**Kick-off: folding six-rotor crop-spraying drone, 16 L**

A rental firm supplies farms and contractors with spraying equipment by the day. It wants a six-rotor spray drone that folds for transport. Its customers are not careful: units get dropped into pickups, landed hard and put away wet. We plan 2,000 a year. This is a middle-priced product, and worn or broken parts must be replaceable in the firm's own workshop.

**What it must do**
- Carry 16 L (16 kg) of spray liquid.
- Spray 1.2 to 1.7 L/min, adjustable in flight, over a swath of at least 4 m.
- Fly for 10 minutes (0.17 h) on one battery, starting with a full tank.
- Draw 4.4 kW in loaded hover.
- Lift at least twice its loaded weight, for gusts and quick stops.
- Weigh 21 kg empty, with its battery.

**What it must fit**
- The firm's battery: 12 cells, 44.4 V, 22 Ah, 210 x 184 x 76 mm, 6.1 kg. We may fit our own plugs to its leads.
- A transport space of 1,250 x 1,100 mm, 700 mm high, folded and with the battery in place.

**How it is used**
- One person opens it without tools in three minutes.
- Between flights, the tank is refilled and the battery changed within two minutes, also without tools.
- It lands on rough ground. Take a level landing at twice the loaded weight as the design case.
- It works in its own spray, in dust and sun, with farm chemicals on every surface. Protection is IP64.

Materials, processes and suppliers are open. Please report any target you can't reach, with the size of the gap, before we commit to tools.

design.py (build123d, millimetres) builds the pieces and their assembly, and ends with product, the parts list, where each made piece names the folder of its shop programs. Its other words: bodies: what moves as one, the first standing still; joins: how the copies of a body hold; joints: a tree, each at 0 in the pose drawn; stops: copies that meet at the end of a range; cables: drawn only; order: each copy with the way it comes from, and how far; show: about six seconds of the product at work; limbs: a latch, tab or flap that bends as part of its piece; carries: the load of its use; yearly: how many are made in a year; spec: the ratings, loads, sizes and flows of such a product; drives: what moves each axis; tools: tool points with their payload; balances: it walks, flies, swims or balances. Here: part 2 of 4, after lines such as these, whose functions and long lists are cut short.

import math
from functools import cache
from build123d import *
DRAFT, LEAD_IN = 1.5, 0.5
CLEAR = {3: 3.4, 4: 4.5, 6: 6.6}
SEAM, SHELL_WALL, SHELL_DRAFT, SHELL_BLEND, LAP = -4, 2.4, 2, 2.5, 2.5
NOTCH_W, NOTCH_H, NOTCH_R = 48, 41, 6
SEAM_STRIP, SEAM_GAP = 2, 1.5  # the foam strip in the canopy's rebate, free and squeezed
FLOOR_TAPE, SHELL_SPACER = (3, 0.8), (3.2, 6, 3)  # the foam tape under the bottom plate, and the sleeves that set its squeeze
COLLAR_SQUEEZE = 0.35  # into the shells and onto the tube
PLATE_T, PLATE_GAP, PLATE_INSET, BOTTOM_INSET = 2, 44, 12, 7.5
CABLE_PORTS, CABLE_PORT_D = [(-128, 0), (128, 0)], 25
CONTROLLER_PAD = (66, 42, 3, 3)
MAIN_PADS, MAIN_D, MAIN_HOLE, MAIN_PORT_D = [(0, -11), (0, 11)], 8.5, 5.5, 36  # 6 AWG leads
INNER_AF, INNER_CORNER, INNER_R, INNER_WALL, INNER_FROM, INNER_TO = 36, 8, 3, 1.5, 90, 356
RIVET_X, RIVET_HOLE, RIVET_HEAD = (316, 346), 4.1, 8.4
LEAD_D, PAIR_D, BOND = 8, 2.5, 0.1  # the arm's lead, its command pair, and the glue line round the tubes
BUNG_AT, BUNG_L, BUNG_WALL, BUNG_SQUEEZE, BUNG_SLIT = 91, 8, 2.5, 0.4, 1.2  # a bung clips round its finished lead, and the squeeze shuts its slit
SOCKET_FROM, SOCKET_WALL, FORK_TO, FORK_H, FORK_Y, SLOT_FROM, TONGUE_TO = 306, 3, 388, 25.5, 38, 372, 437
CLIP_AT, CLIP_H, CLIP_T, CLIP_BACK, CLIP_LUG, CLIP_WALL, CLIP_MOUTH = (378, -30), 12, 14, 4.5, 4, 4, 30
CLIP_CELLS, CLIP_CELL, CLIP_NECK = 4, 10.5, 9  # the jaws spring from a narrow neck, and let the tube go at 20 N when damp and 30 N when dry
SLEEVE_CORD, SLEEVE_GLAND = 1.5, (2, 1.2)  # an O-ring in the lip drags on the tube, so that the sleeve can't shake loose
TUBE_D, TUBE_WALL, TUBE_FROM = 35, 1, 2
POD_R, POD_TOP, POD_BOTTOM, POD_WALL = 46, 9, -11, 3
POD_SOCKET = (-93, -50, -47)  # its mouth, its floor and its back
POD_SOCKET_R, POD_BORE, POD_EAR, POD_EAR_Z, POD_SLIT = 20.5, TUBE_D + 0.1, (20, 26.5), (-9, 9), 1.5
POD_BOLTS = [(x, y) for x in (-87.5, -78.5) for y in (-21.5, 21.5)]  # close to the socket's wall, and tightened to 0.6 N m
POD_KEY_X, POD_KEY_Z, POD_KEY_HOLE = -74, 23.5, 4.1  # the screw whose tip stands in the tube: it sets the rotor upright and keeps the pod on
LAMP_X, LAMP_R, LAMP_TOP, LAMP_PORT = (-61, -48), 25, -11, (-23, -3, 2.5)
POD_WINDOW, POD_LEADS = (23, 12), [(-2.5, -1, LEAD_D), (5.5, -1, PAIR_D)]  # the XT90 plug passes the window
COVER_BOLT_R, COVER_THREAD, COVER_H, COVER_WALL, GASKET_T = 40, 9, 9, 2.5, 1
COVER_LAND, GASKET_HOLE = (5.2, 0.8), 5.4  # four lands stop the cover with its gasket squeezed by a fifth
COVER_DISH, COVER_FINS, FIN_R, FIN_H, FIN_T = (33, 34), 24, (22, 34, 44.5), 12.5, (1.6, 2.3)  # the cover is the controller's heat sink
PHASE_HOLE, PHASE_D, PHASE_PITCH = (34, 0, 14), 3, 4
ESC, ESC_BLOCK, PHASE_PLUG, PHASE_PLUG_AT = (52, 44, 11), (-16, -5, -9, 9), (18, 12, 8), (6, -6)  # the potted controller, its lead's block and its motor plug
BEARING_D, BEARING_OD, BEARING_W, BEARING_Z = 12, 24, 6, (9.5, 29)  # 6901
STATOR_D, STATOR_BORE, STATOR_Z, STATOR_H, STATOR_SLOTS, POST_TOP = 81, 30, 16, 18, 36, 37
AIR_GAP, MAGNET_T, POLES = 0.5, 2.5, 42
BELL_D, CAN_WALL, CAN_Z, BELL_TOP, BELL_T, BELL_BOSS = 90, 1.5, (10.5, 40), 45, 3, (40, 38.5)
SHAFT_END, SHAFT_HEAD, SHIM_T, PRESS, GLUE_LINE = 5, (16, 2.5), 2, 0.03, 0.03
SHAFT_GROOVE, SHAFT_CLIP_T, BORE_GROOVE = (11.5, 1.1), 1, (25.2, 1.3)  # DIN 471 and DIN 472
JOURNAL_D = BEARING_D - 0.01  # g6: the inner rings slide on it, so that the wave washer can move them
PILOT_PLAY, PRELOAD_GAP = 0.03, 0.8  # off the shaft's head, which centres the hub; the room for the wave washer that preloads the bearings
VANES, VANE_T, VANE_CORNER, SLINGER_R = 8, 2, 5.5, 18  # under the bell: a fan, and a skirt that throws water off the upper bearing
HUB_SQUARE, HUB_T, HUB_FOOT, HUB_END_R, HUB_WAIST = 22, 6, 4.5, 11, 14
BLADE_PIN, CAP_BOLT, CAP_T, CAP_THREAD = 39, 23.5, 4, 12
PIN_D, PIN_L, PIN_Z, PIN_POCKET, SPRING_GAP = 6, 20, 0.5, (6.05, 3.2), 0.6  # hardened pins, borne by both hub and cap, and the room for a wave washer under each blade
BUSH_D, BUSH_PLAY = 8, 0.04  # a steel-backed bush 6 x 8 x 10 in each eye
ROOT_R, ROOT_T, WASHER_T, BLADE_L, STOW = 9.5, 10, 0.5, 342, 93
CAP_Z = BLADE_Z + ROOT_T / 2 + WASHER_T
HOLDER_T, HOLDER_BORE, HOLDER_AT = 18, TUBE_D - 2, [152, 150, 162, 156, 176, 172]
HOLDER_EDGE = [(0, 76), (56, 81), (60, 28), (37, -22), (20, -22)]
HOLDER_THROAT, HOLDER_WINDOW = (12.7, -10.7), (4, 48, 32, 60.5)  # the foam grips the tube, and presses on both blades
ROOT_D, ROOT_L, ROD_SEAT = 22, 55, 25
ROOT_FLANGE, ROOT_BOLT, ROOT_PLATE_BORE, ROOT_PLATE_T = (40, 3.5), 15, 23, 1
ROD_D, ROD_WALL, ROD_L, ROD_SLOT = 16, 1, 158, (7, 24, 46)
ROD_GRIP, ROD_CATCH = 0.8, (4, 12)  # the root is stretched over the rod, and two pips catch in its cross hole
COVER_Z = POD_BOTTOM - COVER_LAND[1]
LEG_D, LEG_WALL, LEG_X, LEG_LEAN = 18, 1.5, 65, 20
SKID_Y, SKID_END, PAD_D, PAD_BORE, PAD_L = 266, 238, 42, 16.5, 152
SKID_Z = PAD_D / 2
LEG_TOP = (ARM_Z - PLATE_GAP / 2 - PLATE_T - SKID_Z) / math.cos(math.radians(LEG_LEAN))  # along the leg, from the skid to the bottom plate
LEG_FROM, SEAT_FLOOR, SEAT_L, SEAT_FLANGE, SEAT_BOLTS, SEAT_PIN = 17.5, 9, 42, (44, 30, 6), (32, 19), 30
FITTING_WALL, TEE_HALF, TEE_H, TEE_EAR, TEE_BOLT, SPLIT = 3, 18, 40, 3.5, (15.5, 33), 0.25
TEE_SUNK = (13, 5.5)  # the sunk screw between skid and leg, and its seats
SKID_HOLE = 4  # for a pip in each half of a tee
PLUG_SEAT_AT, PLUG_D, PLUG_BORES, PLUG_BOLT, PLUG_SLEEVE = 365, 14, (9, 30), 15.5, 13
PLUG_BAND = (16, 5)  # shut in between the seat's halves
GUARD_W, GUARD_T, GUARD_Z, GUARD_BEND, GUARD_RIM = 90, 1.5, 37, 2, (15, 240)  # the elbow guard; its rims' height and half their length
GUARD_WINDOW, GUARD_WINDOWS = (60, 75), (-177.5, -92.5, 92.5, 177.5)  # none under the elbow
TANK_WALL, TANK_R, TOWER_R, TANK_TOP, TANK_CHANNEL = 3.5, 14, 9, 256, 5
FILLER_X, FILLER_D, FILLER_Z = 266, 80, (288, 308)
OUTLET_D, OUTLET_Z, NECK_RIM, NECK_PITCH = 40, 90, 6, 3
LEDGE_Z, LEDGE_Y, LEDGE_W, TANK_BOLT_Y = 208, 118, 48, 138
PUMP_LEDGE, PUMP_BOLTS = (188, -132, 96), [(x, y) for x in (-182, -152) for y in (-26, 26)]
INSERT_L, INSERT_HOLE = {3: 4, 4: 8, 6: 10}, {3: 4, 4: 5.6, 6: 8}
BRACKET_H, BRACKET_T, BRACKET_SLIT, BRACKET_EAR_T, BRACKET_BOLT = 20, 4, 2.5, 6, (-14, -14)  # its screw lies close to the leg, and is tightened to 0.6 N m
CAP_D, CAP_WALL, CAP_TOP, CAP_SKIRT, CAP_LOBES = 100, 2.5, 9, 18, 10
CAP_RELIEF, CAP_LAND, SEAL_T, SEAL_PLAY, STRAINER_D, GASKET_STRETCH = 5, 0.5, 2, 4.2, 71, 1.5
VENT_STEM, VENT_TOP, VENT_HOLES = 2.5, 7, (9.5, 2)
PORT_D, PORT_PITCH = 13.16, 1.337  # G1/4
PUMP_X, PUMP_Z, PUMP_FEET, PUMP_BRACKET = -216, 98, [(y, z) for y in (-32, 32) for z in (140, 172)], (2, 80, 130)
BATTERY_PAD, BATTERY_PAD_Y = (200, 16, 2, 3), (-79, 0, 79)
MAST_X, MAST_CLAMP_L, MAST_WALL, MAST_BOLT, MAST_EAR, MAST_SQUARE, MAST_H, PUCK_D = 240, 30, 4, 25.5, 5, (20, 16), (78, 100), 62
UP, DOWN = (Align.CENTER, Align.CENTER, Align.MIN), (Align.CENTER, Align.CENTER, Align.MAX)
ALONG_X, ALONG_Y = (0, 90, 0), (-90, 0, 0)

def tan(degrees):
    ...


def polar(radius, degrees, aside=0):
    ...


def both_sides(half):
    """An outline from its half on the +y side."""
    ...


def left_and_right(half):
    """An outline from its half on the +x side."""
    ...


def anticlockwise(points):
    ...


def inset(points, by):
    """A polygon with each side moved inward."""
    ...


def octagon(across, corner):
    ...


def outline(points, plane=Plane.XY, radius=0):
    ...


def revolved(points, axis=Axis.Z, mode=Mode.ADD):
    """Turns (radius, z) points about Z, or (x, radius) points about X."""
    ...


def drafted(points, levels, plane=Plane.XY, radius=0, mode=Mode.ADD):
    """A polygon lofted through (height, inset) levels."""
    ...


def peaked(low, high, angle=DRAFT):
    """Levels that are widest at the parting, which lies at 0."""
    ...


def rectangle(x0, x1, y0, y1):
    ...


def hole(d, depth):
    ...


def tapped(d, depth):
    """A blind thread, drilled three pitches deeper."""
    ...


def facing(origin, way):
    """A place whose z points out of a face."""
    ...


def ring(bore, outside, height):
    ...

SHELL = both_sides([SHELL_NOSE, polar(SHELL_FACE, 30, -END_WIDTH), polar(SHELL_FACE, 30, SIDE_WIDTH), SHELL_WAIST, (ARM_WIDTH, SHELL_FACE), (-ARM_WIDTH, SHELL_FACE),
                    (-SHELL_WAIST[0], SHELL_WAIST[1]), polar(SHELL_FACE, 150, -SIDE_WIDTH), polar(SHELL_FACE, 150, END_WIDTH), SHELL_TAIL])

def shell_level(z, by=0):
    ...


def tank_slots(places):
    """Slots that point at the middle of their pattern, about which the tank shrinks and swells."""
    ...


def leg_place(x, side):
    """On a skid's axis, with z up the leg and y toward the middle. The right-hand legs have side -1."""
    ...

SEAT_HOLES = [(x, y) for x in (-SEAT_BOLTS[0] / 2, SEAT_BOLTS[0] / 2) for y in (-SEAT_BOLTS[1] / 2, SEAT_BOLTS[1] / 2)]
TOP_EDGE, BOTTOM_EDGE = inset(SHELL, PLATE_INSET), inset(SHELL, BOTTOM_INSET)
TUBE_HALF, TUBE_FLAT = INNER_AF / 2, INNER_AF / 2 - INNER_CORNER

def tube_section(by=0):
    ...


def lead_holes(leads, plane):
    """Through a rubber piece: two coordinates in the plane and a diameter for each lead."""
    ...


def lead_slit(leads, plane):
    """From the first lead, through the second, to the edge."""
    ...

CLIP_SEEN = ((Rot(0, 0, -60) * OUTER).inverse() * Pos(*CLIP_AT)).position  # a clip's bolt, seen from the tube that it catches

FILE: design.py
def make_arm_clip(drilled=True):
    reach, r, bar, neck = CLIP_SEEN.Y, TUBE_D / 2 + 0.02, CLIP_H - 0.1, CLIP_NECK / 2
    mouth, back = reach + math.sqrt(r * r - CLIP_MOUTH**2 / 4), reach - r - CLIP_WALL
    starts = [2 - CLIP_BACK + CLIP_CELL * k for k in range(CLIP_CELLS + 1)]
    pockets = [rectangle(x, x + CLIP_CELL - 2, y - 2.5, y + 2.5) for x in starts[:-1] for y in (-7, 0, 7)]
    pockets.append(both_sides([(back, neck - 2.4), (back - 2, neck - 2.4), (starts[-1], bar - 3.4)]))
    with BuildPart() as clip:
        with BuildSketch():
            Polygon(*anticlockwise(both_sides([(back + 2, neck), (back - 1, neck), (starts[-1], bar), (-CLIP_BACK, bar)])), align=None)
            with Locations((reach, 0)):
                Circle(r + CLIP_WALL)
                Circle(r, mode=Mode.SUBTRACT)
            Polygon((mouth, -CLIP_MOUTH / 2), (mouth + 6, -CLIP_MOUTH / 2 - 3), (mouth + 20, 0), (mouth + 6, CLIP_MOUTH / 2 + 3), (mouth, CLIP_MOUTH / 2), align=None, mode=Mode.SUBTRACT)
        extrude(amount=CLIP_T / 2, both=True, taper=0.6)
        for pocket in pockets:
            drafted(pocket, peaked(-CLIP_T / 2, CLIP_T / 2, -0.6), mode=Mode.SUBTRACT)
        if drilled:
            with Locations(facing((0, bar, 0), (0, 1, 0))):
                hole(CLEAR[4], 2 * bar)
    return clip.part


def make_blade_holder():
    v0, v1, z0, z1 = HOLDER_WINDOW
    with BuildPart() as holder:
        with BuildSketch() as face:
            Polygon(*anticlockwise(left_and_right([*HOLDER_EDGE, HOLDER_THROAT, (0, HOLDER_THROAT[1])])), align=None)
            fillet([v for v in face.vertices() if v.Y > 0 or abs(v.X) > 20], 8)
            Circle(HOLDER_BORE / 2, mode=Mode.SUBTRACT)
            with Locations(*[(s * (v0 + v1) / 2, (z0 + z1) / 2) for s in (-1, 1)]):
                RectangleRounded(v1 - v0, z1 - z0, 3, mode=Mode.SUBTRACT)
        extrude(amount=HOLDER_T)
    return holder.part


# ---------------------------------------------------------------- motor pods and propeller hubs

COVER_BOLTS = [polar(COVER_BOLT_R, 45 + 90 * k) for k in range(4)]
HUB_BOLTS = [(x, y) for x in (-HUB_SQUARE / 2, HUB_SQUARE / 2) for y in (-HUB_SQUARE / 2, HUB_SQUARE / 2)]
POD_CEILING, BEARING_TOP, STATOR_SEAT = POD_TOP - POD_WALL, BEARING_Z[1] + BEARING_W, STATOR_BORE / 2 - GLUE_LINE
SLIT_CUTTER, SLIT_Y, SLIT_END = 50, 39, POD_SOCKET[0] + 19  # the slitting saw's diameter and its last place


def pod_room():
    """The room for the controller, between the four bosses."""
    r = POD_R - POD_WALL
    with BuildPart() as room:
        with BuildSketch(Plane.XY.offset(POD_BOTTOM - 1)):
            Circle(r)
            with Locations(*COVER_BOLTS):
                Circle(4, mode=Mode.SUBTRACT)
        extrude(amount=POD_CEILING - POD_BOTTOM + 1, taper=2.5)
    return room.part


def window_block(levels):
    return drafted(rectangle(-POD_WINDOW[0] / 2, POD_WINDOW[0] / 2, -POD_WINDOW[1] / 2 - 1, POD_WINDOW[1] / 2 - 1), levels, Plane.YZ, 3)


def pod_window():
    with BuildPart() as window:
        window_block([(POD_SOCKET[1] - 1, -0.5), (-POD_R + 8, 0)])
    return window.part


def make_pod_bung():
    """Shuts the window round the lead, with its flange on the socket's floor."""
    floor = POD_SOCKET[1]
    with BuildPart() as bung:
        window_block([(floor - 2, -2.5), (floor, -2.6)])
        window_block([(floor, -0.45 - BUNG_SQUEEZE), (floor + 6, -0.2 - BUNG_SQUEEZE)])
        lead_holes(POD_LEADS, Plane.YZ)
        lead_slit(POD_LEADS, Plane.YZ)
    return bung.part


def round_bung(size, wall, leads):
    """Squeezed into a hole, with its flange on z = 0 and a bead behind the wall."""
    r = size / 2 + BUNG_SQUEEZE
    with BuildPart() as bung:
        revolved([(0, 1.5), (r + 1.6, 1.5), (r + 1.6, 0), (r, 0), (r, -wall), (r + 0.2, -wall - 0.2), (r - 1, -wall - 2), (0, -wall - 2)])
        lead_holes(leads, Plane.XY)
    return bung.part


PHASES = (-PHASE_PITCH, 0, PHASE_PITCH)


def make_phase_bung():
    return round_bung(PHASE_HOLE[2], POD_WALL, [(x, 0, PHASE_D) for x in PHASES])


def make_main_bung():
    return round_bung(MAIN_PORT_D, PLATE_T, [(x, y, MAIN_D) for x, y in MAIN_PADS])


def make_pod_base(machined=True):
    mouth, floor, back = POD_SOCKET
    stock = 0 if machined else 0.5
    with BuildPart() as base:
        revolved([(0, POD_BOTTOM), (POD_R + POD_BOTTOM * tan(DRAFT), POD_BOTTOM), (POD_R, 0), (POD_R - POD_TOP * tan(DRAFT), POD_TOP), (18.5, POD_TOP), (17.5, POD_TOP + 1), (17.2, STATOR_Z),
                  *([(STATOR_SEAT, STATOR_Z), (STATOR_SEAT, POST_TOP - 0.5), (STATOR_SEAT - 0.5, POST_TOP)] if machined else [(STATOR_BORE / 2 + 1, STATOR_Z), (STATOR_BORE / 2 + 0.4, POST_TOP)]),
                  (0, POST_TOP)])
        revolved([(mouth, 0), (mouth, POD_SOCKET_R), (back - 0.6, POD_SOCKET_R), (back + 0.6, 0)], Axis.X)
        drafted(rectangle(back - 8, -POD_R + 8, -POD_SOCKET_R + 2.5, POD_SOCKET_R - 2.5), peaked(POD_BOTTOM + 1, POD_TOP - 0.5))
        drafted(rectangle(mouth + 0.5, mouth + POD_EAR[0] - 1, -POD_EAR[1], POD_EAR[1]), peaked(*POD_EAR_Z), radius=3)
        with Locations((POD_KEY_X, 0, POD_KEY_Z)):
            Cone(5, 4.7, POD_KEY_Z - TUBE_D / 2, align=DOWN)
        add([pod_room(), pod_window()], mode=Mode.SUBTRACT)
        revolved([(mouth, 0), (mouth, POD_BORE / 2 + LEAD_IN), (mouth + LEAD_IN + 0.6 * stock, POD_BORE / 2 - 0.6 * stock), (floor, POD_BORE / 2 - 2.4 * stock), (floor, 0)], Axis.X, Mode.SUBTRACT)
        revolved([(0, POD_CEILING), (BEARING_OD / 2 + LEAD_IN, POD_CEILING), (BEARING_OD / 2 - stock, POD_CEILING + LEAD_IN + stock), (BEARING_OD / 2 - 2.6 * stock, BEARING_TOP - stock),
                  (10.4, BEARING_TOP - stock), (10.2, POST_TOP), (0, POST_TOP)], mode=Mode.SUBTRACT)
        with Locations((*PHASE_HOLE[:2], POD_TOP)):
            hole(PHASE_HOLE[2], POD_WALL)
        with Locations(*[(x, y, POD_EAR_Z[1]) for x, y in POD_BOLTS]):  # cored leads for the clamp's screws
            Cone(1.25, 1.5, POD_EAR_Z[1], align=DOWN, mode=Mode.SUBTRACT)
        if machined:
            with Locations((0, 0, BEARING_Z[0])):
                hole(*BORE_GROOVE)
            with Locations(*[facing((x, y, POD_BOTTOM), (0, 0, -1)) for x, y in COVER_BOLTS]):
                tapped(3, COVER_THREAD)
            with Locations(*[(x, y, POD_EAR_Z[1]) for x, y in POD_BOLTS]):
                hole(3, POD_EAR_Z[1] - POD_EAR_Z[0])
                hole(CLEAR[3], POD_EAR_Z[1])
            with Locations((POD_KEY_X, 0, POD_KEY_Z)):
                hole(4, POD_KEY_Z - TUBE_D / 2 + 1)
            with BuildSketch():
                with Locations((SLIT_END - 20, -SLIT_Y), (SLIT_END - 20, SLIT_Y)):
                    SlotCenterToCenter(40, SLIT_CUTTER)
            extrude(amount=POD_SLIT / 2, both=True, mode=Mode.SUBTRACT)
    return base.part


POD_RIM = POD_R + POD_BOTTOM * tan(DRAFT)


def make_pod_gasket():
    with BuildPart() as gasket:
        with BuildSketch():
            Circle(POD_RIM)
            Circle(COVER_BOLT_R - 5, mode=Mode.SUBTRACT)
            with Locations(*COVER_BOLTS):
                Circle(GASKET_HOLE / 2, mode=Mode.SUBTRACT)
        extrude(amount=GASKET_T)
    return gasket.part


COVER_FLANGE, COVER_FLOOR, ROOT_THREAD, ROOT_BOSS = COVER_WALL + 0.5, COVER_WALL - COVER_H, 7, (4.2, 3.8, 8)
ROOT_BOLTS = [(0, -ROOT_BOLT), (0, ROOT_BOLT)]


def make_pod_cover(machined=True):
    (floor, rim), (inner, tip, foot), (thin, thick) = COVER_DISH, FIN_R, FIN_T
    with BuildPart() as cover:
        revolved([(0, -COVER_H), (floor + 2, -COVER_H), (rim + 2, -COVER_FLANGE), (POD_RIM, -COVER_FLANGE), (POD_RIM, 0), (0, 0)])
        fin = loft([outline(rectangle(inner + 0.5, tip, -thin / 2, thin / 2), Plane.XY.offset(-FIN_H)), outline(rectangle(inner, foot, -thick / 2, thick / 2), Plane.XY.offset(-COVER_WALL))], mode=Mode.PRIVATE)
        add([Rot(0, 0, a) * fin for a in range(0, 360, 360 // COVER_FINS) if a % 90 != 45])  # none where the screws are
        revolved([(0, COVER_FLOOR), (floor, COVER_FLOOR), (rim, 0), (0, 0)], mode=Mode.SUBTRACT)
        with Locations(*[(x, y, COVER_FLOOR) for x, y in ROOT_BOLTS]):
            Cone(*ROOT_BOSS, align=UP)
        with Locations(*COVER_BOLTS):
            Cylinder(COVER_LAND[0] / 2, COVER_LAND[1], align=UP)
        if machined:
            with Locations(*[(x, y, COVER_LAND[1]) for x, y in COVER_BOLTS]):
                hole(CLEAR[3], COVER_LAND[1] + COVER_FLANGE)
            with Locations((*LAMP_PORT[:2], COVER_FLOOR)):  # the controller's potting seals the lamp's lead here
                hole(LAMP_PORT[2], COVER_WALL)
            with Locations(*[facing((x, y, -COVER_H), (0, 0, -1)) for x, y in ROOT_BOLTS]):
                tapped(3, ROOT_THREAD)
    return cover.part


CAN_BORE = BELL_D - 2 * CAN_WALL
SPIGOT_Z = CAN_Z[1] - 3


def make_rotor_can():
    r = CAN_BORE / 2
    with BuildPart() as can:
        revolved([(r, CAN_Z[0]), (BELL_D / 2, CAN_Z[0]), (BELL_D / 2, CAN_Z[1]), (r + 0.3, CAN_Z[1]), (r, CAN_Z[1] - 0.3)])
    return can.part


BELL_BORE, BELL_HUB, BELL_HUB_Z = 12, 15.6, BEARING_TOP + PRELOAD_GAP
BELL_RECESS = (BELL_BOSS[0] / 2, CAN_BORE / 2 - 2.5)
SLINGER_OUT, SPIGOT_IN = BELL_RECESS[0] - 0.5, BELL_RECESS[1] + 0.5


def fan_pocket():
    """The room between two vanes, about +x."""
    inner, outer = BELL_RECESS
    half, apex = 180 / VANES, VANE_T / 2 / math.sin(math.pi / VANES)
    with BuildSketch() as pocket:
        Circle(outer)
        Circle(inner, mode=Mode.SUBTRACT)
        Polygon((apex, 0), (apex + outer, -outer * tan(half)), (apex + outer, outer * tan(half)), align=None, mode=Mode.INTERSECT)
        fillet(pocket.vertices().filter_by(lambda v: abs(v.Y) > 1), VANE_CORNER)
    return pocket.sketch


def make_bell_cap():
    spigot, under, bore = CAN_BORE / 2 - GLUE_LINE, BELL_BOSS[1], BELL_BORE / 2
    with BuildPart() as cap:
        revolved([(bore, BELL_HUB_Z), (BELL_HUB / 2, BELL_HUB_Z), (BELL_HUB / 2, under), (SLINGER_R, under), (SLINGER_R, BELL_HUB_Z), (SLINGER_OUT, BELL_HUB_Z), (SLINGER_OUT, under),
                  (SPIGOT_IN, under), (SPIGOT_IN, SPIGOT_Z), (spigot - 0.4, SPIGOT_Z), (spigot, SPIGOT_Z + 0.4), (spigot, CAN_Z[1]), (BELL_D / 2, CAN_Z[1]), (BELL_D / 2, BELL_TOP - 2), (BELL_D / 2 - 3, BELL_TOP),
                  (bore + LEAD_IN, BELL_TOP), (bore, BELL_TOP - LEAD_IN)])
        with BuildSketch(Plane.XY.offset(under)):  # these pockets also take the putty that balances the bell
            with PolarLocations(0, VANES):
                add(fan_pocket())
        extrude(amount=BELL_TOP - BELL_T - under, mode=Mode.SUBTRACT)
        with Locations(*[(x, y, BELL_TOP) for x, y in HUB_BOLTS]):
            hole(3, BELL_TOP - under)
    return cap.part


SHIM_Z = BEARING_Z[0] - SHIM_T
GROOVE_Z = SHIM_Z - SHAFT_CLIP_T  # the flank that bears on the circlip under preload and thrust
GROOVE_TOP = GROOVE_Z + SHAFT_GROOVE[1]


def make_rotor_shaft():
    r, tight, pilot, head = JOURNAL_D / 2, (BELL_BORE + PRESS) / 2, (SHAFT_HEAD[0] - PILOT_PLAY) / 2, BELL_TOP + SHAFT_HEAD[1]
    with BuildPart() as shaft:
        revolved([(0, SHAFT_END), (r - 0.4, SHAFT_END), (r, SHAFT_END + 0.4), (r, GROOVE_Z), (SHAFT_GROOVE[0] / 2, GROOVE_Z), (SHAFT_GROOVE[0] / 2, GROOVE_TOP),
                  (r, GROOVE_TOP), (r, BEARING_TOP), (tight, BEARING_TOP + 0.5), (tight, BELL_TOP), (pilot, BELL_TOP), (pilot, head - LEAD_IN), (pilot - LEAD_IN, head), (0, head)])
    return shaft.part


SPACER = (21, BEARING_OD - 0.2, BEARING_Z[1] - BEARING_Z[0] - BEARING_W)
INNER_SPACER = (BEARING_D + 0.2, 15.6, SPACER[2] - 0.3)  # short by more than the bearings' axial play, so that the preload passes the balls


def make_bearing_spacer():
    return ring(*SPACER)


def make_inner_spacer():
    return ring(*INNER_SPACER)


def hub_plan():
    with BuildSketch() as plan:
        Rectangle(HUB_WAIST, 2 * BLADE_PIN)
        with Locations((0, CAP_BOLT / 2 + BLADE_PIN / 2 + 1.5), (0, -CAP_BOLT / 2 - BLADE_PIN / 2 - 1.5)):
            SlotCenterToCenter(BLADE_PIN - CAP_BOLT - 3, 2 * HUB_END_R, rotation=90)
    return plan.sketch


HUB_STACK = CAP_Z - BELL_TOP  # the cap seats on two posts of this height, and the wave washers set the blades' drag
BLADE_PINS, CAP_BOLTS = [(0, -BLADE_PIN), (0, BLADE_PIN)], [(0, -CAP_BOLT), (0, CAP_BOLT)]
HUB_STOCK, PILOT_DEPTH = 0.3, SHAFT_HEAD[1] + 0.3


def make_propeller_hub(machined=True):
    pilot = SHAFT_HEAD[0] / 2
    with BuildPart() as hub:
        with BuildSketch(Plane.XY.offset(-HUB_STOCK)):
            Rectangle(HUB_SQUARE + 3, HUB_SQUARE + 8)
            with Locations(*HUB_BOLTS):
                Circle(4.6)
        extrude(amount=HUB_FOOT + HUB_STOCK, taper=2)
        extrude(Pos(0, 0, -HUB_STOCK) * hub_plan(), HUB_T + HUB_STOCK, taper=2)
        with Locations(*[(x, y, HUB_T) for x, y in CAP_BOLTS]):
            Cone(4.1, 3.8, HUB_STACK - HUB_T, align=UP)
        revolved([(0, -HUB_STOCK), (pilot - 0.25, -HUB_STOCK), (pilot - 0.45, PILOT_DEPTH), (0, PILOT_DEPTH)], mode=Mode.SUBTRACT)
        if machined:
            split(bisect_by=Plane.XY)
            Cylinder(pilot, PILOT_DEPTH, align=UP, mode=Mode.SUBTRACT)  # H7, centres on the shaft's head
            with Locations(*[(x, y, HUB_FOOT) for x, y in HUB_BOLTS]):
                hole(CLEAR[3], HUB_FOOT)
            with Locations(*[(x, y, HUB_STACK) for x, y in CAP_BOLTS]):
                tapped(4, CAP_THREAD)
            with Locations(*[(x, y, HUB_T) for x, y in BLADE_PINS]):
                hole(PIN_D, HUB_T)  # H7
    return hub.part


CAP_RIB = 1.5


def make_hub_cap(machined=True):
    with BuildPart() as cap:
        extrude(hub_plan(), CAP_T, taper=3)
        with BuildSketch(Plane.XY.offset(CAP_T)):
            SlotCenterToCenter(2 * BLADE_PIN, HUB_WAIST - 1.5, rotation=90)
        extrude(amount=CAP_RIB, taper=10)
        if machined:
            with Locations(*[facing((x, y, 0), (0, 0, -1)) for x, y in BLADE_PINS]):
                hole(*PIN_POCKET)
            with Locations(*[(x, y, CAP_T + CAP_RIB) for x, y in CAP_BOLTS]):
                hole(CLEAR[4], CAP_T + CAP_RIB)
    return cap.part


def make_nozzle_root():
    (flange, thick), bore, (catch, down) = ROOT_FLANGE, (ROD_D - ROD_GRIP) / 2, ROD_CATCH
    with BuildPart() as root:
        revolved([(flange / 2, 0), (flange / 2, -thick), (ROOT_D / 2, -thick), (ROOT_D / 2, -ROOT_L), (bore, -ROOT_L), (bore, ROD_SEAT - ROOT_L), (5, ROD_SEAT - ROOT_L), (5.5, 0)])
        with Locations(*[facing((s * ROD_D / 2, 0, ROD_SEAT - ROOT_L - down), (-s, 0, 0)) for s in (-1, 1)]):
            Cone(catch / 2 - 0.1, catch / 2 - 0.6, ROD_WALL, align=UP)
        with Locations(*ROOT_BOLTS):
            hole(SHELL_SPACER[1], thick)
    return root.part


def make_nozzle_plate():
    """Screwed down on two sleeves, it squeezes the root's flange by a seventh."""
    with BuildPart() as plate:
        add(ring(ROOT_PLATE_BORE, ROOT_FLANGE[0], ROOT_PLATE_T))
        with Locations(*[(x, y, ROOT_PLATE_T) for x, y in ROOT_BOLTS]):
            hole(CLEAR[3], ROOT_PLATE_T)
    return plate.part


def make_nozzle_rod():
    width, length, at = ROD_SLOT
    with BuildPart() as rod:
        revolved(rectangle(ROD_D / 2 - ROD_WALL, ROD_D / 2, -ROD_L, 0))
        with BuildSketch(Plane.YZ):  # the hose goes in here
            with Locations((0, -at)):
                SlotOverall(length, width, rotation=90)
        extrude(amount=-ROD_D, mode=Mode.SUBTRACT)
        with Locations(facing((-ROD_D, 0, -ROD_CATCH[1]), (-1, 0, 0))):
            hole(ROD_CATCH[0], 2 * ROD_D)
    return rod.part


# ---------------------------------------------------------------- landing gear and tank fittings

LEG_TO = LEG_TOP - SEAT_FLOOR
LEVEL = Plane(Rot(LEG_LEAN, 0, 0))  # a level plane, seen from a leg
FITTING_R = LEG_D / 2 + FITTING_WALL


def make_leg():
    with BuildPart() as leg:
        revolved(rectangle(LEG_D / 2 - LEG_WALL, LEG_D / 2, LEG_FROM, LEG_TO))
        with Locations(facing((0, LEG_D, LEG_TOP - SEAT_PIN), (0, 1, 0))):
            hole(CLEAR[3], 2 * LEG_D)
    return leg.part


def make_skid():
    with BuildPart() as skid:
        revolved(rectangle(-SKID_END, SKID_END, LEG_D / 2 - LEG_WALL, LEG_D / 2), Axis.X)
        with Locations(*[facing((x, LEG_D, 0), (0, 1, 0)) for x in (-LEG_X, LEG_X)]):
            hole(SKID_HOLE, 2 * LEG_D)
    return skid.part


def make_skid_pad():
    return ring(PAD_BORE, PAD_D, PAD_L)


def level_slab(points, thick, radius=0):
    """A level plate under a leg fitting's top face, with its edges drafted along the leg."""
    with BuildPart() as slab:
        drafted([(x, y * math.cos(math.radians(LEG_LEAN))) for x, y in points], [(-40, 1), (40, -1)], radius=radius)
        split(bisect_by=LEVEL, keep=Keep.BOTTOM)
        split(bisect_by=LEVEL.offset(-thick), keep=Keep.TOP)
    return slab.part


SEAT_BORE = LEG_D + 0.1


def leg_lead_in(z):
    """At the lower mouth of a bore for a leg."""
    with Locations((0, 0, z)):
        Cone(SEAT_BORE / 2 + LEAD_IN, SEAT_BORE / 2 + LEAD_IN - 1.5, 1.5, align=UP, mode=Mode.SUBTRACT)


def make_leg_seat(machined=True):
    length, width, thick = SEAT_FLANGE
    with BuildPart() as seat:
        revolved([(0, -SEAT_L), (FITTING_R - 0.3, -SEAT_L), (FITTING_R + 0.7, 8), (0, 8)])
        split(bisect_by=LEVEL, keep=Keep.BOTTOM)
        add(level_slab(rectangle(-length / 2, length / 2, -width / 2 - 2, width / 2), thick, 4))
        revolved([(0, -SEAT_L), (SEAT_BORE / 2 - 0.3 * (not machined), -SEAT_L), (SEAT_BORE / 2 - 1.1 * (not machined), -SEAT_FLOOR), (6.5, 1.5 - SEAT_FLOOR), (6, 8), (0, 8)], mode=Mode.SUBTRACT)
        leg_lead_in(-SEAT_L)
        if machined:
            with Locations(LEVEL), Locations(*SEAT_HOLES):
                hole(4, thick)
            with Locations(facing((0, LEG_D, -SEAT_PIN), (0, 1, 0))):
                hole(CLEAR[3], 2 * LEG_D)
    return seat.part


TEE_HOLES = [(-TEE_BOLT[0], TEE_BOLT[1]), (TEE_BOLT[0], TEE_BOLT[1]), (0, TEE_SUNK[0])]


def make_tee_half():
    wide, low = TEE_BOLT[0] + 4.5, TEE_BOLT[1] - 5
    with BuildPart() as half:
        Cylinder(FITTING_R, 2 * TEE_HALF + 2, rotation=ALONG_X)
        Cylinder(FITTING_R, TEE_H + 1, rotation=ALONG_Y, align=UP)
        drafted(rectangle(-TEE_HALF, TEE_HALF, -20, TEE_H), [(0, 0), (15, 15 * tan(DRAFT))], mode=Mode.INTERSECT)
        drafted(rectangle(-wide, wide, low, TEE_H - 2), [(0, 0), (TEE_EAR, 0.15)], radius=3)
        with BuildPart(mode=Mode.SUBTRACT):
            Cylinder(LEG_D / 2, TEE_H + 2, rotation=ALONG_Y, align=UP)
            for plan in (rectangle(-TEE_HALF, TEE_HALF, -5, LEG_D / 2 + 2), rectangle(-4.5, 4.5, 0, LEG_FROM - 1), rectangle(-TEE_HALF, TEE_HALF, LEG_FROM - 2.2, LEG_FROM)):  # a post and two ribs
                drafted(plan, [(-1, 0.2), (FITTING_R, 0)], mode=Mode.SUBTRACT)
        Cylinder(LEG_D / 2, 2 * TEE_HALF + 4, rotation=ALONG_X, mode=Mode.SUBTRACT)
        with Locations((0, 0, LEG_D / 2 - LEG_WALL)):
            Cone(SKID_HOLE / 2 - 0.2, SKID_HOLE / 2 - 0.1, LEG_WALL + 0.5, align=UP)
        with BuildSketch(Plane.XY.offset(TEE_SUNK[1])):  # takes the screw's head in one half and holds the nut in the other
            with Locations(TEE_HOLES[2]):
                RegularPolygon(2.85, 6, major_radius=False)
        extrude(amount=FITTING_R, taper=-1, mode=Mode.SUBTRACT)
        split(bisect_by=Plane.XY.offset(SPLIT))
        with Locations(*[(x, y, 20) for x, y in TEE_HOLES]):
            hole(CLEAR[3], 20)
    return half.part


def make_plug_seat_half():
    aside, out = PLUG_BORES
    with BuildPart() as half:
        Cylinder(FITTING_R, 26, rotation=ALONG_X)
        drafted(rectangle(-12, 12, -20, 20), [(0, 0), (15, 15 * tan(DRAFT))], mode=Mode.INTERSECT)
        drafted(rectangle(-8, 8, -PLUG_BOLT - 4.5, out), [(0, 0), (TEE_EAR, 0.15)], radius=3)
        with Locations((-aside, out), (aside, out)):
            Cone(PLUG_D / 2 + 3, PLUG_D / 2 + 2.6, PLUG_SLEEVE, align=UP)
            Cone(PLUG_D / 2 + 0.35, PLUG_D / 2 + 0.1, PLUG_SLEEVE, align=UP, mode=Mode.SUBTRACT)
            Cone(PLUG_BAND[0] / 2 + 0.2, PLUG_BAND[0] / 2 + 0.1, PLUG_BAND[1] / 2, align=UP, mode=Mode.SUBTRACT)
        Cylinder(LEG_D / 2, 30, rotation=ALONG_X, mode=Mode.SUBTRACT)
        split(bisect_by=Plane.XY.offset(SPLIT))
        with Locations((0, -PLUG_BOLT, TEE_EAR), (0, PLUG_BOLT, TEE_EAR)):
            hole(CLEAR[3], TEE_EAR)
    return half.part


def bent_section(half, plane):
    """A sheet's section with a bend at each side, from its half on the +x side."""
    with BuildSketch(plane) as section:
        Polygon(*anticlockwise(left_and_right(half)), align=None)
        for level, radius in ((1, GUARD_BEND), (0, GUARD_BEND + GUARD_T)):
            fillet(section.vertices().group_by(Axis.Y)[level], radius)
    return section.sketch


def make_elbow_guard():
    """Lies under the outlet's elbow, with its ends on the inner ears of the tees."""
    half, floor, rim, top = GUARD_W / 2, GUARD_Z + GUARD_T, GUARD_Z + GUARD_RIM[0], TEE_BOLT[1] + 5
    ear, bolt = LEG_X - FITTING_R - 0.3, LEG_X - TEE_BOLT[0]
    tees, faces = [leg_place(0, side) * Rot(90, 0, 0) for side in (1, -1)], []
    for depth, z in ((TEE_EAR, GUARD_Z), (TEE_EAR + GUARD_T, floor)):
        tip = (tees[0] * Pos(0, top, -depth)).position
        faces.append([(SKID_Y - (z - SKID_Z) * tan(LEG_LEAN) - depth / math.cos(math.radians(LEG_LEAN)), z), (tip.Y, tip.Z)])
    with BuildPart() as guard:
        extrude(bent_section([*faces[0], *faces[1][::-1]], Plane.YZ), half, both=True)
        with Locations((-half, 0, floor), (half, 0, floor)):  # makes way for the rims, with a relief at their ends
            Box(10, 2 * GUARD_RIM[1] + 3, 4 * GUARD_T, mode=Mode.SUBTRACT)
        extrude(bent_section([(half, GUARD_Z), (half, rim), (half - GUARD_T, rim), (half - GUARD_T, floor)], Plane.XZ), GUARD_RIM[1], both=True)
        for tee in tees:
            extrude(outline(rectangle(-ear, ear, TEE_BOLT[1] - 5, top), Plane(tee).offset(-TEE_EAR), 3), -GUARD_T)
        with Locations(*[tee * Pos(x, TEE_BOLT[1], -TEE_EAR) for tee in tees for x in (-bolt, bolt)]):
            hole(CLEAR[3], GUARD_T)
        with BuildSketch(Plane.XY.offset(GUARD_Z)):
            with Locations(*[(0, y) for y in GUARD_WINDOWS]):
                RectangleRounded(*GUARD_WINDOW, 8)
        extrude(amount=GUARD_T, mode=Mode.SUBTRACT)
    return guard.part


BRACKET_AT = (LEDGE_Z - SKID_Z) / math.cos(math.radians(LEG_LEAN))
BRACKET_REACH = SKID_Y - (LEDGE_Z - SKID_Z) * tan(LEG_LEAN) - TANK_BOLT_Y
BRACKET_EAR = BRACKET_SLIT / 2 + BRACKET_EAR_T


def make_tank_bracket(machined=True):
    with BuildPart() as bracket:
        revolved([(0, -BRACKET_H), (FITTING_R, -BRACKET_H), (FITTING_R + 0.6, 8), (0, 8)])
        drafted(rectangle(-BRACKET_EAR, BRACKET_EAR, BRACKET_BOLT[0] - 5, 0), [(-BRACKET_H, 0.1), (8, -0.4)])
        for x in (-8, 8):  # two ribs under the arm
            rib = [(0, 1 - BRACKET_H), (12, 1 - BRACKET_H), (BRACKET_REACH - 8, 12), (BRACKET_REACH - 8, 40), (0, 40)]
            with BuildPart():
                extrude(outline(rib, Plane.YZ.offset(x)), 3, both=True)
                drafted(rectangle(x - 1.2, x + 1.2, 4, BRACKET_REACH), [(-BRACKET_H, 0), (30, -0.8)], mode=Mode.INTERSECT)
        split(bisect_by=LEVEL, keep=Keep.BOTTOM)
        add(level_slab(rectangle(-11, 11, 0, BRACKET_REACH + 10), BRACKET_T, 4))
        revolved([(0, -BRACKET_H), (SEAT_BORE / 2 - 0.35 * (not machined), -BRACKET_H), (SEAT_BORE / 2 - 0.75 * (not machined), 8), (0, 8)], mode=Mode.SUBTRACT)
        leg_lead_in(-BRACKET_H)
        drafted(rectangle(-BRACKET_SLIT / 2, BRACKET_SLIT / 2, -30, 0), [(-BRACKET_H - 1, -0.1), (8, 0.3)], mode=Mode.SUBTRACT)
        if machined:
            with Locations(LEVEL), Locations((0, BRACKET_REACH)):
                hole(CLEAR[6], BRACKET_T)
            with Locations(facing((10, *BRACKET_BOLT), (1, 0, 0))):
                hole(CLEAR[3], 20)
    return bracket.part


def cap_bore(d, pitch, depth, threaded, land=0):
    """Open downward: the drafted bore as moulded, and the thread that is cut in it, at its major diameter."""
    Cone((d - 1.2 * pitch) / 2, (d - 1.2 * pitch) / 2 - depth * tan(0.6), depth, align=DOWN, mode=Mode.SUBTRACT)
    if threaded:
        with Locations((0, 0, -land)):
            hole(d, depth)


def make_filler_cap(threaded=True):
    with BuildPart() as cap:
        r = FILLER_D / 2 + CAP_WALL
        revolved([(0, CAP_WALL), (r + 0.6, CAP_WALL), (r + 0.2, -CAP_SKIRT), (0, -CAP_SKIRT)])
        with BuildSketch(Plane.XY.offset(-1)):  # a scalloped rim round the sunk top
            Circle(CAP_D / 2)
            with PolarLocations(CAP_D / 2 + 17, CAP_LOBES):
                Circle(20, mode=Mode.SUBTRACT)
        extrude(amount=CAP_WALL + 1.5, taper=2)
        cap_bore(FILLER_D, NECK_PITCH, CAP_SKIRT, threaded, CAP_LAND)
        revolved([(r - 4, CAP_WALL), (r - 3.5, CAP_TOP), (r - 1, CAP_TOP), (r - 0.5, CAP_WALL)])
        revolved([(0, CAP_WALL), (0, VENT_TOP), (5, VENT_TOP), (7.5, CAP_WALL)])
        with BuildSketch(Plane.XY.offset(CAP_WALL)):
            for a in (0, 60, 120):
                Rectangle(2 * r - 5, 1.8, rotation=a)
        extrude(amount=2.5, taper=2)
        revolved([(0, 0), (4.5, 0), (3, 5), (VENT_STEM / 2, 5), (VENT_STEM / 2, VENT_TOP), (0, VENT_TOP)], mode=Mode.SUBTRACT)
        with Locations(*[(0, s * VENT_HOLES[0], VENT_TOP) for s in (-1, 1)]):  # air comes in here, past the umbrella valve
            hole(VENT_HOLES[1], VENT_TOP)
    return cap.part


OUTLET_BOSS, OUTLET_SKIRT = 8, 15


def make_outlet_cap(threaded=True):
    r = OUTLET_D / 2 + CAP_WALL + 0.5
    with BuildPart() as cap:
        revolved([(0, OUTLET_BOSS), (10, OUTLET_BOSS), (10.4, CAP_WALL), (r - 1.5, CAP_WALL), (r - 0.4, CAP_WALL - 1), (r, -OUTLET_SKIRT), (0, -OUTLET_SKIRT)])
        with Locations((0, 0, -OUTLET_SKIRT)), PolarLocations(r - 1.5, 8):
            Cone(3, 2.4, OUTLET_SKIRT + 1, align=UP)
        cap_bore(OUTLET_D, NECK_PITCH, OUTLET_SKIRT, threaded, CAP_LAND)
        with Locations(Rot(180, 0, 0)):
            cap_bore(PORT_D, PORT_PITCH, OUTLET_BOSS, threaded)  # G1/4
    return cap.part


def make_filler_gasket():
    """Lies on the neck, stretched round the strainer's thinner rim."""
    return ring(STRAINER_D - GASKET_STRETCH, FILLER_D - SEAL_PLAY - GASKET_STRETCH, SEAL_T)


def make_outlet_gasket():
    return ring(OUTLET_D - 2 * NECK_RIM, OUTLET_D - SEAL_PLAY, SEAL_T)


PUMP_BEND, PUMP_CORNER, PUMP_FLANGE_END = 3, 5, PUMP_BOLTS[-1][0] + 9


def make_pump_bracket():
    thick, width, low = PUMP_BRACKET
    top, end = PUMP_LEDGE[0], PUMP_FLANGE_END
    with BuildPart() as bracket:
        with BuildSketch(Plane.XZ) as side:
            Polygon((PUMP_X, low), (PUMP_X + thick, low), (PUMP_X + thick, top - thick), (end, top - thick), (end, top), (PUMP_X, top), align=None)
            fillet([v for v in side.vertices() if (v.X, v.Y) == (PUMP_X, top)], PUMP_BEND + thick)
            fillet([v for v in side.vertices() if (v.X, v.Y) == (PUMP_X + thick, top - thick)], PUMP_BEND)
        extrude(amount=width / 2, both=True)
        fillet(bracket.edges().filter_by(Axis.X).group_by(Axis.Z)[0] + bracket.edges().filter_by(Axis.Z).group_by(Axis.X)[-1], PUMP_CORNER)
        extrude(Pos(0, 0, top) * tank_slots(PUMP_BOLTS), -thick, mode=Mode.SUBTRACT)
        with Locations(*[facing((PUMP_X, y, z), (-1, 0, 0)) for y, z in PUMP_FEET]):
            hole(CLEAR[3], thick)
    return bracket.part


MAST_SECTION = left_and_right([(TUBE_FLAT + 3.5, TUBE_HALF + MAST_WALL), (TUBE_HALF + 3, TUBE_FLAT + 2), (TUBE_HALF + 3, MAST_EAR), (MAST_BOLT + 4, MAST_EAR), (MAST_BOLT + 4, 0.5), (TUBE_HALF, 0.5),
                               (TUBE_HALF, TUBE_FLAT), (TUBE_FLAT, TUBE_HALF)])
MAST_HOLES = [(x, y) for x in (-MAST_SQUARE[0] / 2, MAST_SQUARE[0] / 2) for y in (-MAST_SQUARE[1] / 2, MAST_SQUARE[1] / 2)]


def mast_clamp(bolt, holes=()):
    with BuildPart() as clamp:
        extrude(outline(MAST_SECTION, Plane.YZ), MAST_CLAMP_L / 2, both=True)
        with Locations((0, -MAST_BOLT, MAST_EAR), (0, MAST_BOLT, MAST_EAR)):
            hole(bolt, MAST_EAR)
        for x, y in holes:
            with Locations((x, y, TUBE_HALF + MAST_WALL)):
                hole(3, MAST_WALL)
    return clamp.part


def make_mast_saddle():
    return mast_clamp(CLEAR[3], MAST_HOLES)


def make_mast_strap():
    return mast_clamp(3)


def soft_pad(length, width, thickness, corner):
    with BuildPart() as pad:
        with BuildSketch():
            RectangleRounded(length, width, corner)
        extrude(amount=thickness)
    return pad.part


def make_controller_pad():
    return soft_pad(*CONTROLLER_PAD)

def make_battery_pad():
    return soft_pad(*BATTERY_PAD)


# ---------------------------------------------------------------- standard parts

SCREW_HEADS = {"ISO4762": {3: (5.5, 3, 2.5), 4: (7, 4, 3)}, "ISO7380": {3: (5.7, 1.65, 2), 4: (7.6, 2.2, 2.5), 6: (10.5, 3.3, 4)}}  # diameter, height, key
NUTS = {3: (5.5, 2.4, 4), 4: (7, 3.2, 5)}  # ISO 10511: across flats, hexagon, over all


@cache
def make_screw(name):
    standard, size = name.split(" M")
    d, length = map(int, size.split("x"))
    head, high, key = SCREW_HEADS[standard][d]
    crown = [(head / 2, high - 0.3), (head / 2 - 0.3, high)] if standard == "ISO4762" else [(head / 2, 0.15 * high), (0.4 * head, 0.62 * high), (0.62 * key, high)]
    with BuildPart() as screw:
        revolved([(0, -length), (0.38 * d, -length), (d / 2, 0.12 * d - length), (d / 2, 0), (head / 2, 0), *crown, (0, high)])
        with BuildSketch(Plane.XY.offset(high)):
            RegularPolygon(key / 2, 6, major_radius=False)
        extrude(amount=-0.55 * high, mode=Mode.SUBTRACT)
    return screw.part


@cache
def make_lock_nut(d):
    across, high, overall = NUTS[d]
    with BuildPart() as nut:
        with BuildSketch():
            RegularPolygon(across / 2, 6, major_radius=False)
        extrude(amount=high)
        with Locations((0, 0, high)):
            Cone(0.47 * across, 0.4 * across, overall - high, align=UP)
        Cylinder(d / 2, overall, align=UP, mode=Mode.SUBTRACT)
    return nut.part


@cache
def make_insert(d):
    with BuildPart() as insert:
        revolved(rectangle(d / 2, INSERT_HOLE[d] / 2, -INSERT_L[d], 0))
    return insert.part


def make_standoff(length, depth, across=5.5):
    with BuildPart() as post:
        Cylinder(0.59 * across, length, align=UP)
        chamfer(post.edges().filter_by(GeomType.CIRCLE), 0.08 * across)
        with BuildSketch():
            RegularPolygon(across / 2, 6, major_radius=False, rotation=30)
        extrude(amount=length, mode=Mode.INTERSECT)
        with Locations((0, 0, depth), (0, 0, length)):
            hole(3, depth)
    return post.part


def make_blind_rivet(grip, sunk=False):
    """A 4 mm rivet, as set."""
    r = RIVET_HEAD / 2
    head = [(2, -1.27), (r, 0), (r, 0.15), (1.2, 0.25)] if sunk else [(2, 0), (r, 0), (r, 0.6), (2.7, 1.4), (1.2, 1.7)]
    with BuildPart() as rivet:
        revolved([(0, -grip - 4), (2.1, -grip - 4), (2.9, -grip - 1.6), (2.6, -grip - 0.3), (2, -grip), *head, (1.2, -1), (0, -1)])
    return rivet.part


def make_bearing_inner():
    return ring(BEARING_D, 15.8, BEARING_W)


def make_bearing_outer():
    return ring(16, BEARING_OD, BEARING_W)


def make_shaft_circlip():
    r = SHAFT_GROOVE[0] / 2
    with BuildPart() as clip:
        with BuildSketch():
            with Locations((0, 0.36)):
                Circle(r + 1.44)
            with Locations((-3.35, -6.2), (3.35, -6.2)):
                RectangleRounded(3.4, 4, 1)
                Circle(0.8, mode=Mode.SUBTRACT)
            Circle(r, mode=Mode.SUBTRACT)
            Rectangle(3.3, 12, align=(Align.CENTER, Align.MAX), mode=Mode.SUBTRACT)
        extrude(amount=SHAFT_CLIP_T)
    return clip.part


def make_bore_circlip():
    r = BORE_GROOVE[0] / 2
    with BuildPart() as clip:
        with BuildSketch():
            Circle(r)
            with Locations((0, -0.5)):
                Circle(r - 2.1, mode=Mode.SUBTRACT)
            with Locations((-4.5, -9.3), (4.5, -9.3)):
                Circle(2.1)
                Circle(1, mode=Mode.SUBTRACT)
            Rectangle(5.2, 14, align=(Align.CENTER, Align.MAX), mode=Mode.SUBTRACT)
        extrude(amount=1.2)
    return clip.part


def make_dowel_pin():
    with BuildPart() as pin:
        Cylinder(PIN_D / 2, PIN_L, align=UP)
        chamfer(pin.edges().filter_by(GeomType.CIRCLE), PIN_D / 10)
    return pin.part


WASHERS = {3: (3.2, 9, 0.8), 4: (4.3, 9, 0.8)}  # ISO 7093 and ISO 7089: bore, outside, thickness
BLADE_WASHER, WAVE_WASHER, BEARING_SPRING = (6.4, 18, WASHER_T), (6.4, 12, 0.15), (12.8, 15.6, 0.2)
GROMMET_BORE, GROMMET_D, GROMMET_FLANGE, GROMMET_SKIN = 19, 31, 2, 0.8


def make_blade_bush():
    with BuildPart() as bush:
        Cylinder((BUSH_D + PRESS) / 2, ROOT_T)
        chamfer(bush.edges().filter_by(GeomType.CIRCLE), 0.3)
        Cylinder((PIN_D + BUSH_PLAY) / 2, ROOT_T, mode=Mode.SUBTRACT)
    return bush.part


def make_wave_washer(bore, outside, thick, height):
    """At its working height; free, it is 0.5 higher."""
    wave = (height - thick) / 2
    rims = [Edge.make_spline([(*polar(d / 2, a), wave + polar(wave, 3 * a)[0]) for a in range(0, 360, 10)], periodic=True) for d in (bore, outside)]
    with BuildPart() as washer:
        extrude(Face.make_surface_from_curves(*rims), amount=thick, dir=(0, 0, 1))
    return washer.part


def make_sleeve_ring():
    with BuildPart() as o_ring:
        Torus((TUBE_D + SLEEVE_CORD) / 2, SLEEVE_CORD / 2)
    return o_ring.part


def make_grommet(leads=()):
    """With the plate's top on z = 0. A blind one has its skin below, pierced for the leads."""
    with BuildPart() as grommet:
        with Locations((0, 0, GROMMET_FLANGE / 2), (0, 0, -PLATE_T - GROMMET_FLANGE / 2)):
            Cylinder(GROMMET_D / 2, GROMMET_FLANGE)
        fillet(grommet.edges(), 0.4 * GROMMET_FLANGE)
        Cylinder(CABLE_PORT_D / 2, PLATE_T, align=DOWN)
        with Locations((0, 0, GROMMET_FLANGE)):
            hole(GROMMET_BORE, PLATE_T + 2 * GROMMET_FLANGE - (GROMMET_SKIN if leads else 0))
        rims = grommet.edges().filter_by(GeomType.CIRCLE).filter_by(lambda e: abs(e.radius - GROMMET_BORE / 2) < 0.01).sort_by(Axis.Z)
        fillet(rims[-1:] if leads else rims, 0.2 * GROMMET_FLANGE)
        lead_holes(leads, Plane.XY)
    return grommet.part


def foam_band(edge, outside, inside, thickness):
    with BuildPart() as band:
        with BuildSketch():
            add(outline(inset(edge, outside)))
            add(outline(inset(edge, inside)), mode=Mode.SUBTRACT)
        extrude(amount=thickness)
    return band.part


def make_floor_tape():
    width, thick = FLOOR_TAPE
    return foam_band(BOTTOM_EDGE, 0.2, 0.2 + width, thick)


def make_seam_strip(toward):
    """The length of strip between two collars, in a direction from the centre."""
    rebate = shell_level(SEAM + LAP + SEAM_GAP, SHELL_WALL / 2)[1]
    with BuildPart() as strip:
        add(foam_band(SHELL, rebate, rebate + SHELL_WALL / 2, SEAM_STRIP))
        clear = NOTCH_W / 2 + COLLAR_SQUEEZE
        wedge = [polar(2 * clear, toward), polar(250, toward - 30, clear), polar(250, toward + 30, -clear)]
        extrude(outline(wedge), SEAM_STRIP, mode=Mode.INTERSECT)
    return strip.part


def make_vent_valve():
    """Its umbrella covers the cap's air holes from below, and the bulb on its stem catches over the cap."""
    r = VENT_STEM / 2
    with BuildPart() as valve:
        revolved([(0, -1.4), (4, -1.4), (12, -0.5), (12, 0), (r, 0), (r, VENT_TOP), (r + 0.6, VENT_TOP), (0.8, VENT_TOP + 1.8), (0, VENT_TOP + 1.8)])
    return valve.part


def make_skid_plug():
    rib, stem = LEG_D / 2 - LEG_WALL + 0.3, 6.3
    ribs = [corner for z in (-3, -6.5, -10) for corner in ((stem, z), (rib, z), (stem, z - 1.2))]
    with BuildPart() as plug:
        revolved([(0, 1.6), (LEG_D / 2 - 0.8, 1.6), (LEG_D / 2 - 0.3, 0), (stem, 0), *ribs, (stem, -12), (5, -12), (5, 0), (0, 0)])
    return plug.part


HOSE_D, DROP_D, FEED_D = 8, 6, 12


def cable_tie(tube, under):
    """Drawn round a tube's section and the hose below it."""
    with BuildPart() as tie:
        with BuildSketch(Plane.YZ) as band:
            add(tube)
            with Locations((0, -under - HOSE_D / 2)):
                Circle(HOSE_D / 2 + 0.1)
            Polygon((-under / 2, -under + 3), (-3.4, -under - 6), (3.4, -under - 6), (under / 2, -under + 3), align=None)
            bundle = band.sketch_local
            offset(amount=1.1)
            with Locations((-7, -under - 5)):
                Rectangle(6, 4.5, rotation=-58)
            add(bundle, mode=Mode.SUBTRACT)
        extrude(amount=1.8, both=True)
    return tie.part


def make_inner_tie():
    return cable_tie(tube_section(), TUBE_HALF)


def make_socket_tie():
    side = TUBE_HALF + SOCKET_WALL
    return cable_tie(outline(octagon(2 * side, INNER_CORNER + 1.6)), side)


def make_round_tie(d):
    with BuildSketch() as tube:
        Circle(d / 2)
    return cable_tie(tube.sketch, d / 2)


# ---------------------------------------------------------------- bought units

def make_stator():
    r = STATOR_D / 2
    with BuildPart() as stator:
        with BuildSketch():
            Circle(r)
            Circle(STATOR_BORE / 2, mode=Mode.SUBTRACT)
            with PolarLocations(0, STATOR_SLOTS):
                Polygon((31, -1.2), (r - 1.2, -2), (r + 1, -0.2), (r + 1, 0.2), (r - 1.2, 2), (31, 1.2), align=None, mode=Mode.SUBTRACT)
            with PolarLocations(23, 6, 30):
                Circle(4.5, mode=Mode.SUBTRACT)
        extrude(amount=STATOR_H)
    return stator.part


def make_windings():
    with BuildPart() as coils:
        for z, way in ((0, -1), (STATOR_H, 1)):
            revolved([(29.5, z), (39.3, z), (39.3, z + way * 1.5), (37.5, z + way * 2.8), (31, z + way * 2.8), (29.5, z + way * 1.5)])
        with BuildSketch():
            with PolarLocations(0, STATOR_SLOTS):
                Polygon((31.2, -1.1), (39, -1.85), (39, 1.85), (31.2, 1.1), align=None)
        extrude(amount=STATOR_H)
    return coils.part


def make_magnet_ring():
    inner = STATOR_D / 2 + AIR_GAP
    with BuildPart() as magnets:
        with BuildSketch():
            Circle(CAN_BORE / 2 - GLUE_LINE)
            Circle(inner, mode=Mode.SUBTRACT)
            with PolarLocations(inner, POLES):
                Rectangle(2 * MAGNET_T - 1.5, 0.9, mode=Mode.SUBTRACT)
        extrude(amount=STATOR_H + 2)
    return magnets.part


ESC_Z = COVER_Z + COVER_FLOOR
ESC_TOP = ESC_Z + ESC[2]


def make_speed_controller():
    """Potted onto the cover's floor, over the cover's two bosses."""
    (length, width, height), (across, deep, high), (x, y) = ESC, PHASE_PLUG, PHASE_PLUG_AT
    with BuildPart() as unit:
        extrude(outline(rectangle(-length / 2, length / 2, -width / 2, width / 2), radius=8), height)
        extrude(outline(rectangle(*ESC_BLOCK), Plane.XY.offset(height), 2), POD_LEADS[0][1] + LEAD_D / 2 + 0.5 - ESC_TOP)
        with Locations((x, y - deep / 2, height)):  # the motor's socket
            Box(across, deep, high, align=UP)
        extrude(phase_nose(Plane.XZ.offset(-y), x, height + high / 2, 0), deep / 2 + 1, mode=Mode.SUBTRACT)
        with Locations(*ROOT_BOLTS):
            Cylinder(ROOT_BOSS[0] + 0.3, ROOT_BOSS[2] + 0.5, align=UP, mode=Mode.SUBTRACT)
    return unit.part


def phase_nose(plane, x, z, tight):
    """One cut corner keys it."""
    w, h = PHASE_PLUG[0] / 2 - 1 + tight / 2, PHASE_PLUG[2] / 2 - 1 + tight / 2
    return outline([(x - w, z - h), (x + w, z - h), (x + w, z + h - 2), (x + w - 2, z + h), (x - w, z + h)], plane)


def make_phase_plug():
    across, deep, high = PHASE_PLUG
    with BuildPart() as plug:
        with Locations((0, deep / 2, 0)):
            Box(across, deep, high - 0.4)
        extrude(phase_nose(Plane.XZ, 0, 0, PRESS), deep / 2)
    return plug.part


def make_pod_lamp():
    """A curved lens under the socket."""
    with BuildPart() as lamp:
        with BuildSketch(Plane.YZ.offset(LAMP_X[0])) as band:
            Circle(LAMP_R)
            Circle(POD_SOCKET_R, mode=Mode.SUBTRACT)
            Polygon(*rectangle(-LAMP_R, LAMP_R, -2 * LAMP_R, LAMP_TOP), align=None, mode=Mode.INTERSECT)
            fillet(band.vertices().filter_by(lambda v: math.hypot(v.X, v.Y) > LAMP_R - 1), 2)
        extrude(amount=LAMP_X[1] - LAMP_X[0])
    return lamp.part


NOZZLE_VALVE_Z, NOZZLE_CAP_Z = -20, -37


def make_nozzle_body():
    with BuildPart() as body:
        revolved([(ROD_D / 2, 10), (10.5, 10), (10.5, -6), (8, -9), (8, -29), (10, -30), (10, -33), (7.5, -34), (7.5, NOZZLE_CAP_Z - 12), (1.5, NOZZLE_CAP_Z - 12), (1.5, -12), (DROP_D / 2, -12), (DROP_D / 2, 0), (ROD_D / 2, 0)])
        with Locations((12, 0, 4)):
            Box(7, 9, 10)  # the clamp's ears
        with Locations(facing((-5, 0, NOZZLE_VALVE_Z), (-1, 0, 0))):  # the anti-drip valve
            Cylinder(9, 10, align=UP)
            with Locations((0, 0, 9)):
                Cylinder(13, 12, align=UP)
                Cone(9, 7.5, 24, align=UP)
                with PolarLocations(13.5, 6):
                    Box(5, 3, 12, align=UP)
    return body.part


def make_nozzle_cap():
    with BuildPart() as cap:
        revolved([(7.5, 0), (10.5, 0), (10.5, 2), (13.5, 2), (13.5, -13), (10, -17), (5, -17), (4, -21), (0.6, -21), (0.6, -12), (7.5, -12)])
        for s in (-1, 1):
            extrude(outline([(s * 12.5, -1), (s * 18.5, -6), (s * 18.5, -18), (s * 11, -14)], Plane.YZ), 1.5, both=True)
    return cap.part


def push_in_fitting(d, reach, ways):
    with BuildPart() as fitting:
        if len(ways) > 2:
            Box(d + 5, d + 5, d + 5)
        for way in ways:
            with Locations(facing((0, 0, 0), way)):
                Cylinder(d / 2 + 2, reach / 2, align=UP)
                with Locations((0, 0, reach * 0.3)):
                    Cylinder(d / 2 + 3.6, reach * 0.7, align=UP)
        for way in ways:
            with Locations(facing(Vector(way) * reach, way)):
                hole(d, reach * 0.65)
                hole(d - 2, reach - 1)
        Box(d - 1, d - 1, d - 1, mode=Mode.SUBTRACT)
    return fitting.part


UNION_L, BRANCH_L, ELBOW_L, ELBOW_H = 15, 20, 27, 17.5
CROSS_WAYS = [(1, 0, 0), (-1, 0, 0), (0, 0, 1), (0, 0, -1)]


def make_hose_union():
    return push_in_fitting(HOSE_D, UNION_L, CROSS_WAYS[:2])


def make_hose_tee():
    return push_in_fitting(HOSE_D, BRANCH_L, [(0, 1, 0), (0, -1, 0), (0, 0, -1)])


def make_hose_cross():
    return push_in_fitting(HOSE_D, BRANCH_L, CROSS_WAYS)


def make_release_collar(d):
    """The blue ring on the mouth of a push-in fitting."""
    return ring(d, d + 7, 3)


def make_outlet_elbow():
    with BuildPart() as elbow:
        with BuildSketch():
            RegularPolygon(8, 6, major_radius=False)
        extrude(amount=5.5)
        Cylinder(PORT_D / 2, 7, align=DOWN)
        with Locations((0, 0, 5.5)):
            Cylinder(10, ELBOW_H + 4.5, align=UP)
        with Locations((0, 0, ELBOW_H)):
            Cylinder(9.5, ELBOW_L, rotation=ALONG_X, align=UP)
            Cylinder(FEED_D / 2, ELBOW_L, rotation=ALONG_X, align=UP, mode=Mode.SUBTRACT)
            hole(8.4, ELBOW_H + 7)
    return elbow.part


PUMP_AXIS, PUMP_PORT = -27, (-13, 36, 24)  # from its feet and its lower end


def make_pump_body():
    """123 x 76 x 52, head down, with its feet on x = 0."""
    with BuildPart() as pump:
        extrude(outline(rectangle(-50, -3, -22, 22), Plane.XY.offset(4), 8), 44)
        extrude(outline(rectangle(-40, -10, -16, 16), Plane.XY, 7), 4)
        with Locations(*[(x, y, 1.5) for x, y in ((-45, 0), (-36, -18.5), (-36, 18.5), (-8, -17), (-8, 17))]):
            Cylinder(2.6, 3, align=UP)  # the head's five screws
        with Locations((PUMP_AXIS, 0, 48)):
            Cylinder(25, 75, align=UP)
            with Locations((0, 0, 8)):
                Cylinder(21, 44, align=UP, mode=Mode.SUBTRACT)
                hole(8, 20)
        extrude(outline(rectangle(-38, 38, 36, 80), Plane.YZ, 4), -5)
        with Locations((PUMP_PORT[0], 0, PUMP_PORT[2])):
            Cylinder(9.5, 2 * PUMP_PORT[1], rotation=ALONG_Y)
        for s, d in ((-1, FEED_D), (1, HOSE_D)):
            with Locations(facing((PUMP_PORT[0], s * PUMP_PORT[1], PUMP_PORT[2]), (0, s, 0))):
                hole(d, 18)
        with Locations(*[facing((0, y, z - PUMP_Z), (1, 0, 0)) for y, z in PUMP_FEET]):
            hole(3, 5)
    return pump.part


def make_pump_rotor():
    with BuildPart() as rotor:
        revolved([(0, 36.1), (3.95, 36.1), (3.95, 56.1), (20.5, 56.1), (20.5, 99.9), (0, 99.9)])
    return rotor.part


def make_tank_neck(d, height):
    """A spin-weld neck, standing with its flange on the tank's wall."""
    r, bore, spigot = d / 2, d / 2 - NECK_RIM, (d - NECK_RIM) / 2 - 0.05
    with BuildPart() as neck:
        revolved([(bore, -TANK_WALL), (spigot - 0.5, -TANK_WALL), (spigot, 0.5 - TANK_WALL), (spigot, 0), (r + 2, 0), (r + 2, 2), (r, 2), (r, height), (bore, height)])
    return neck.part
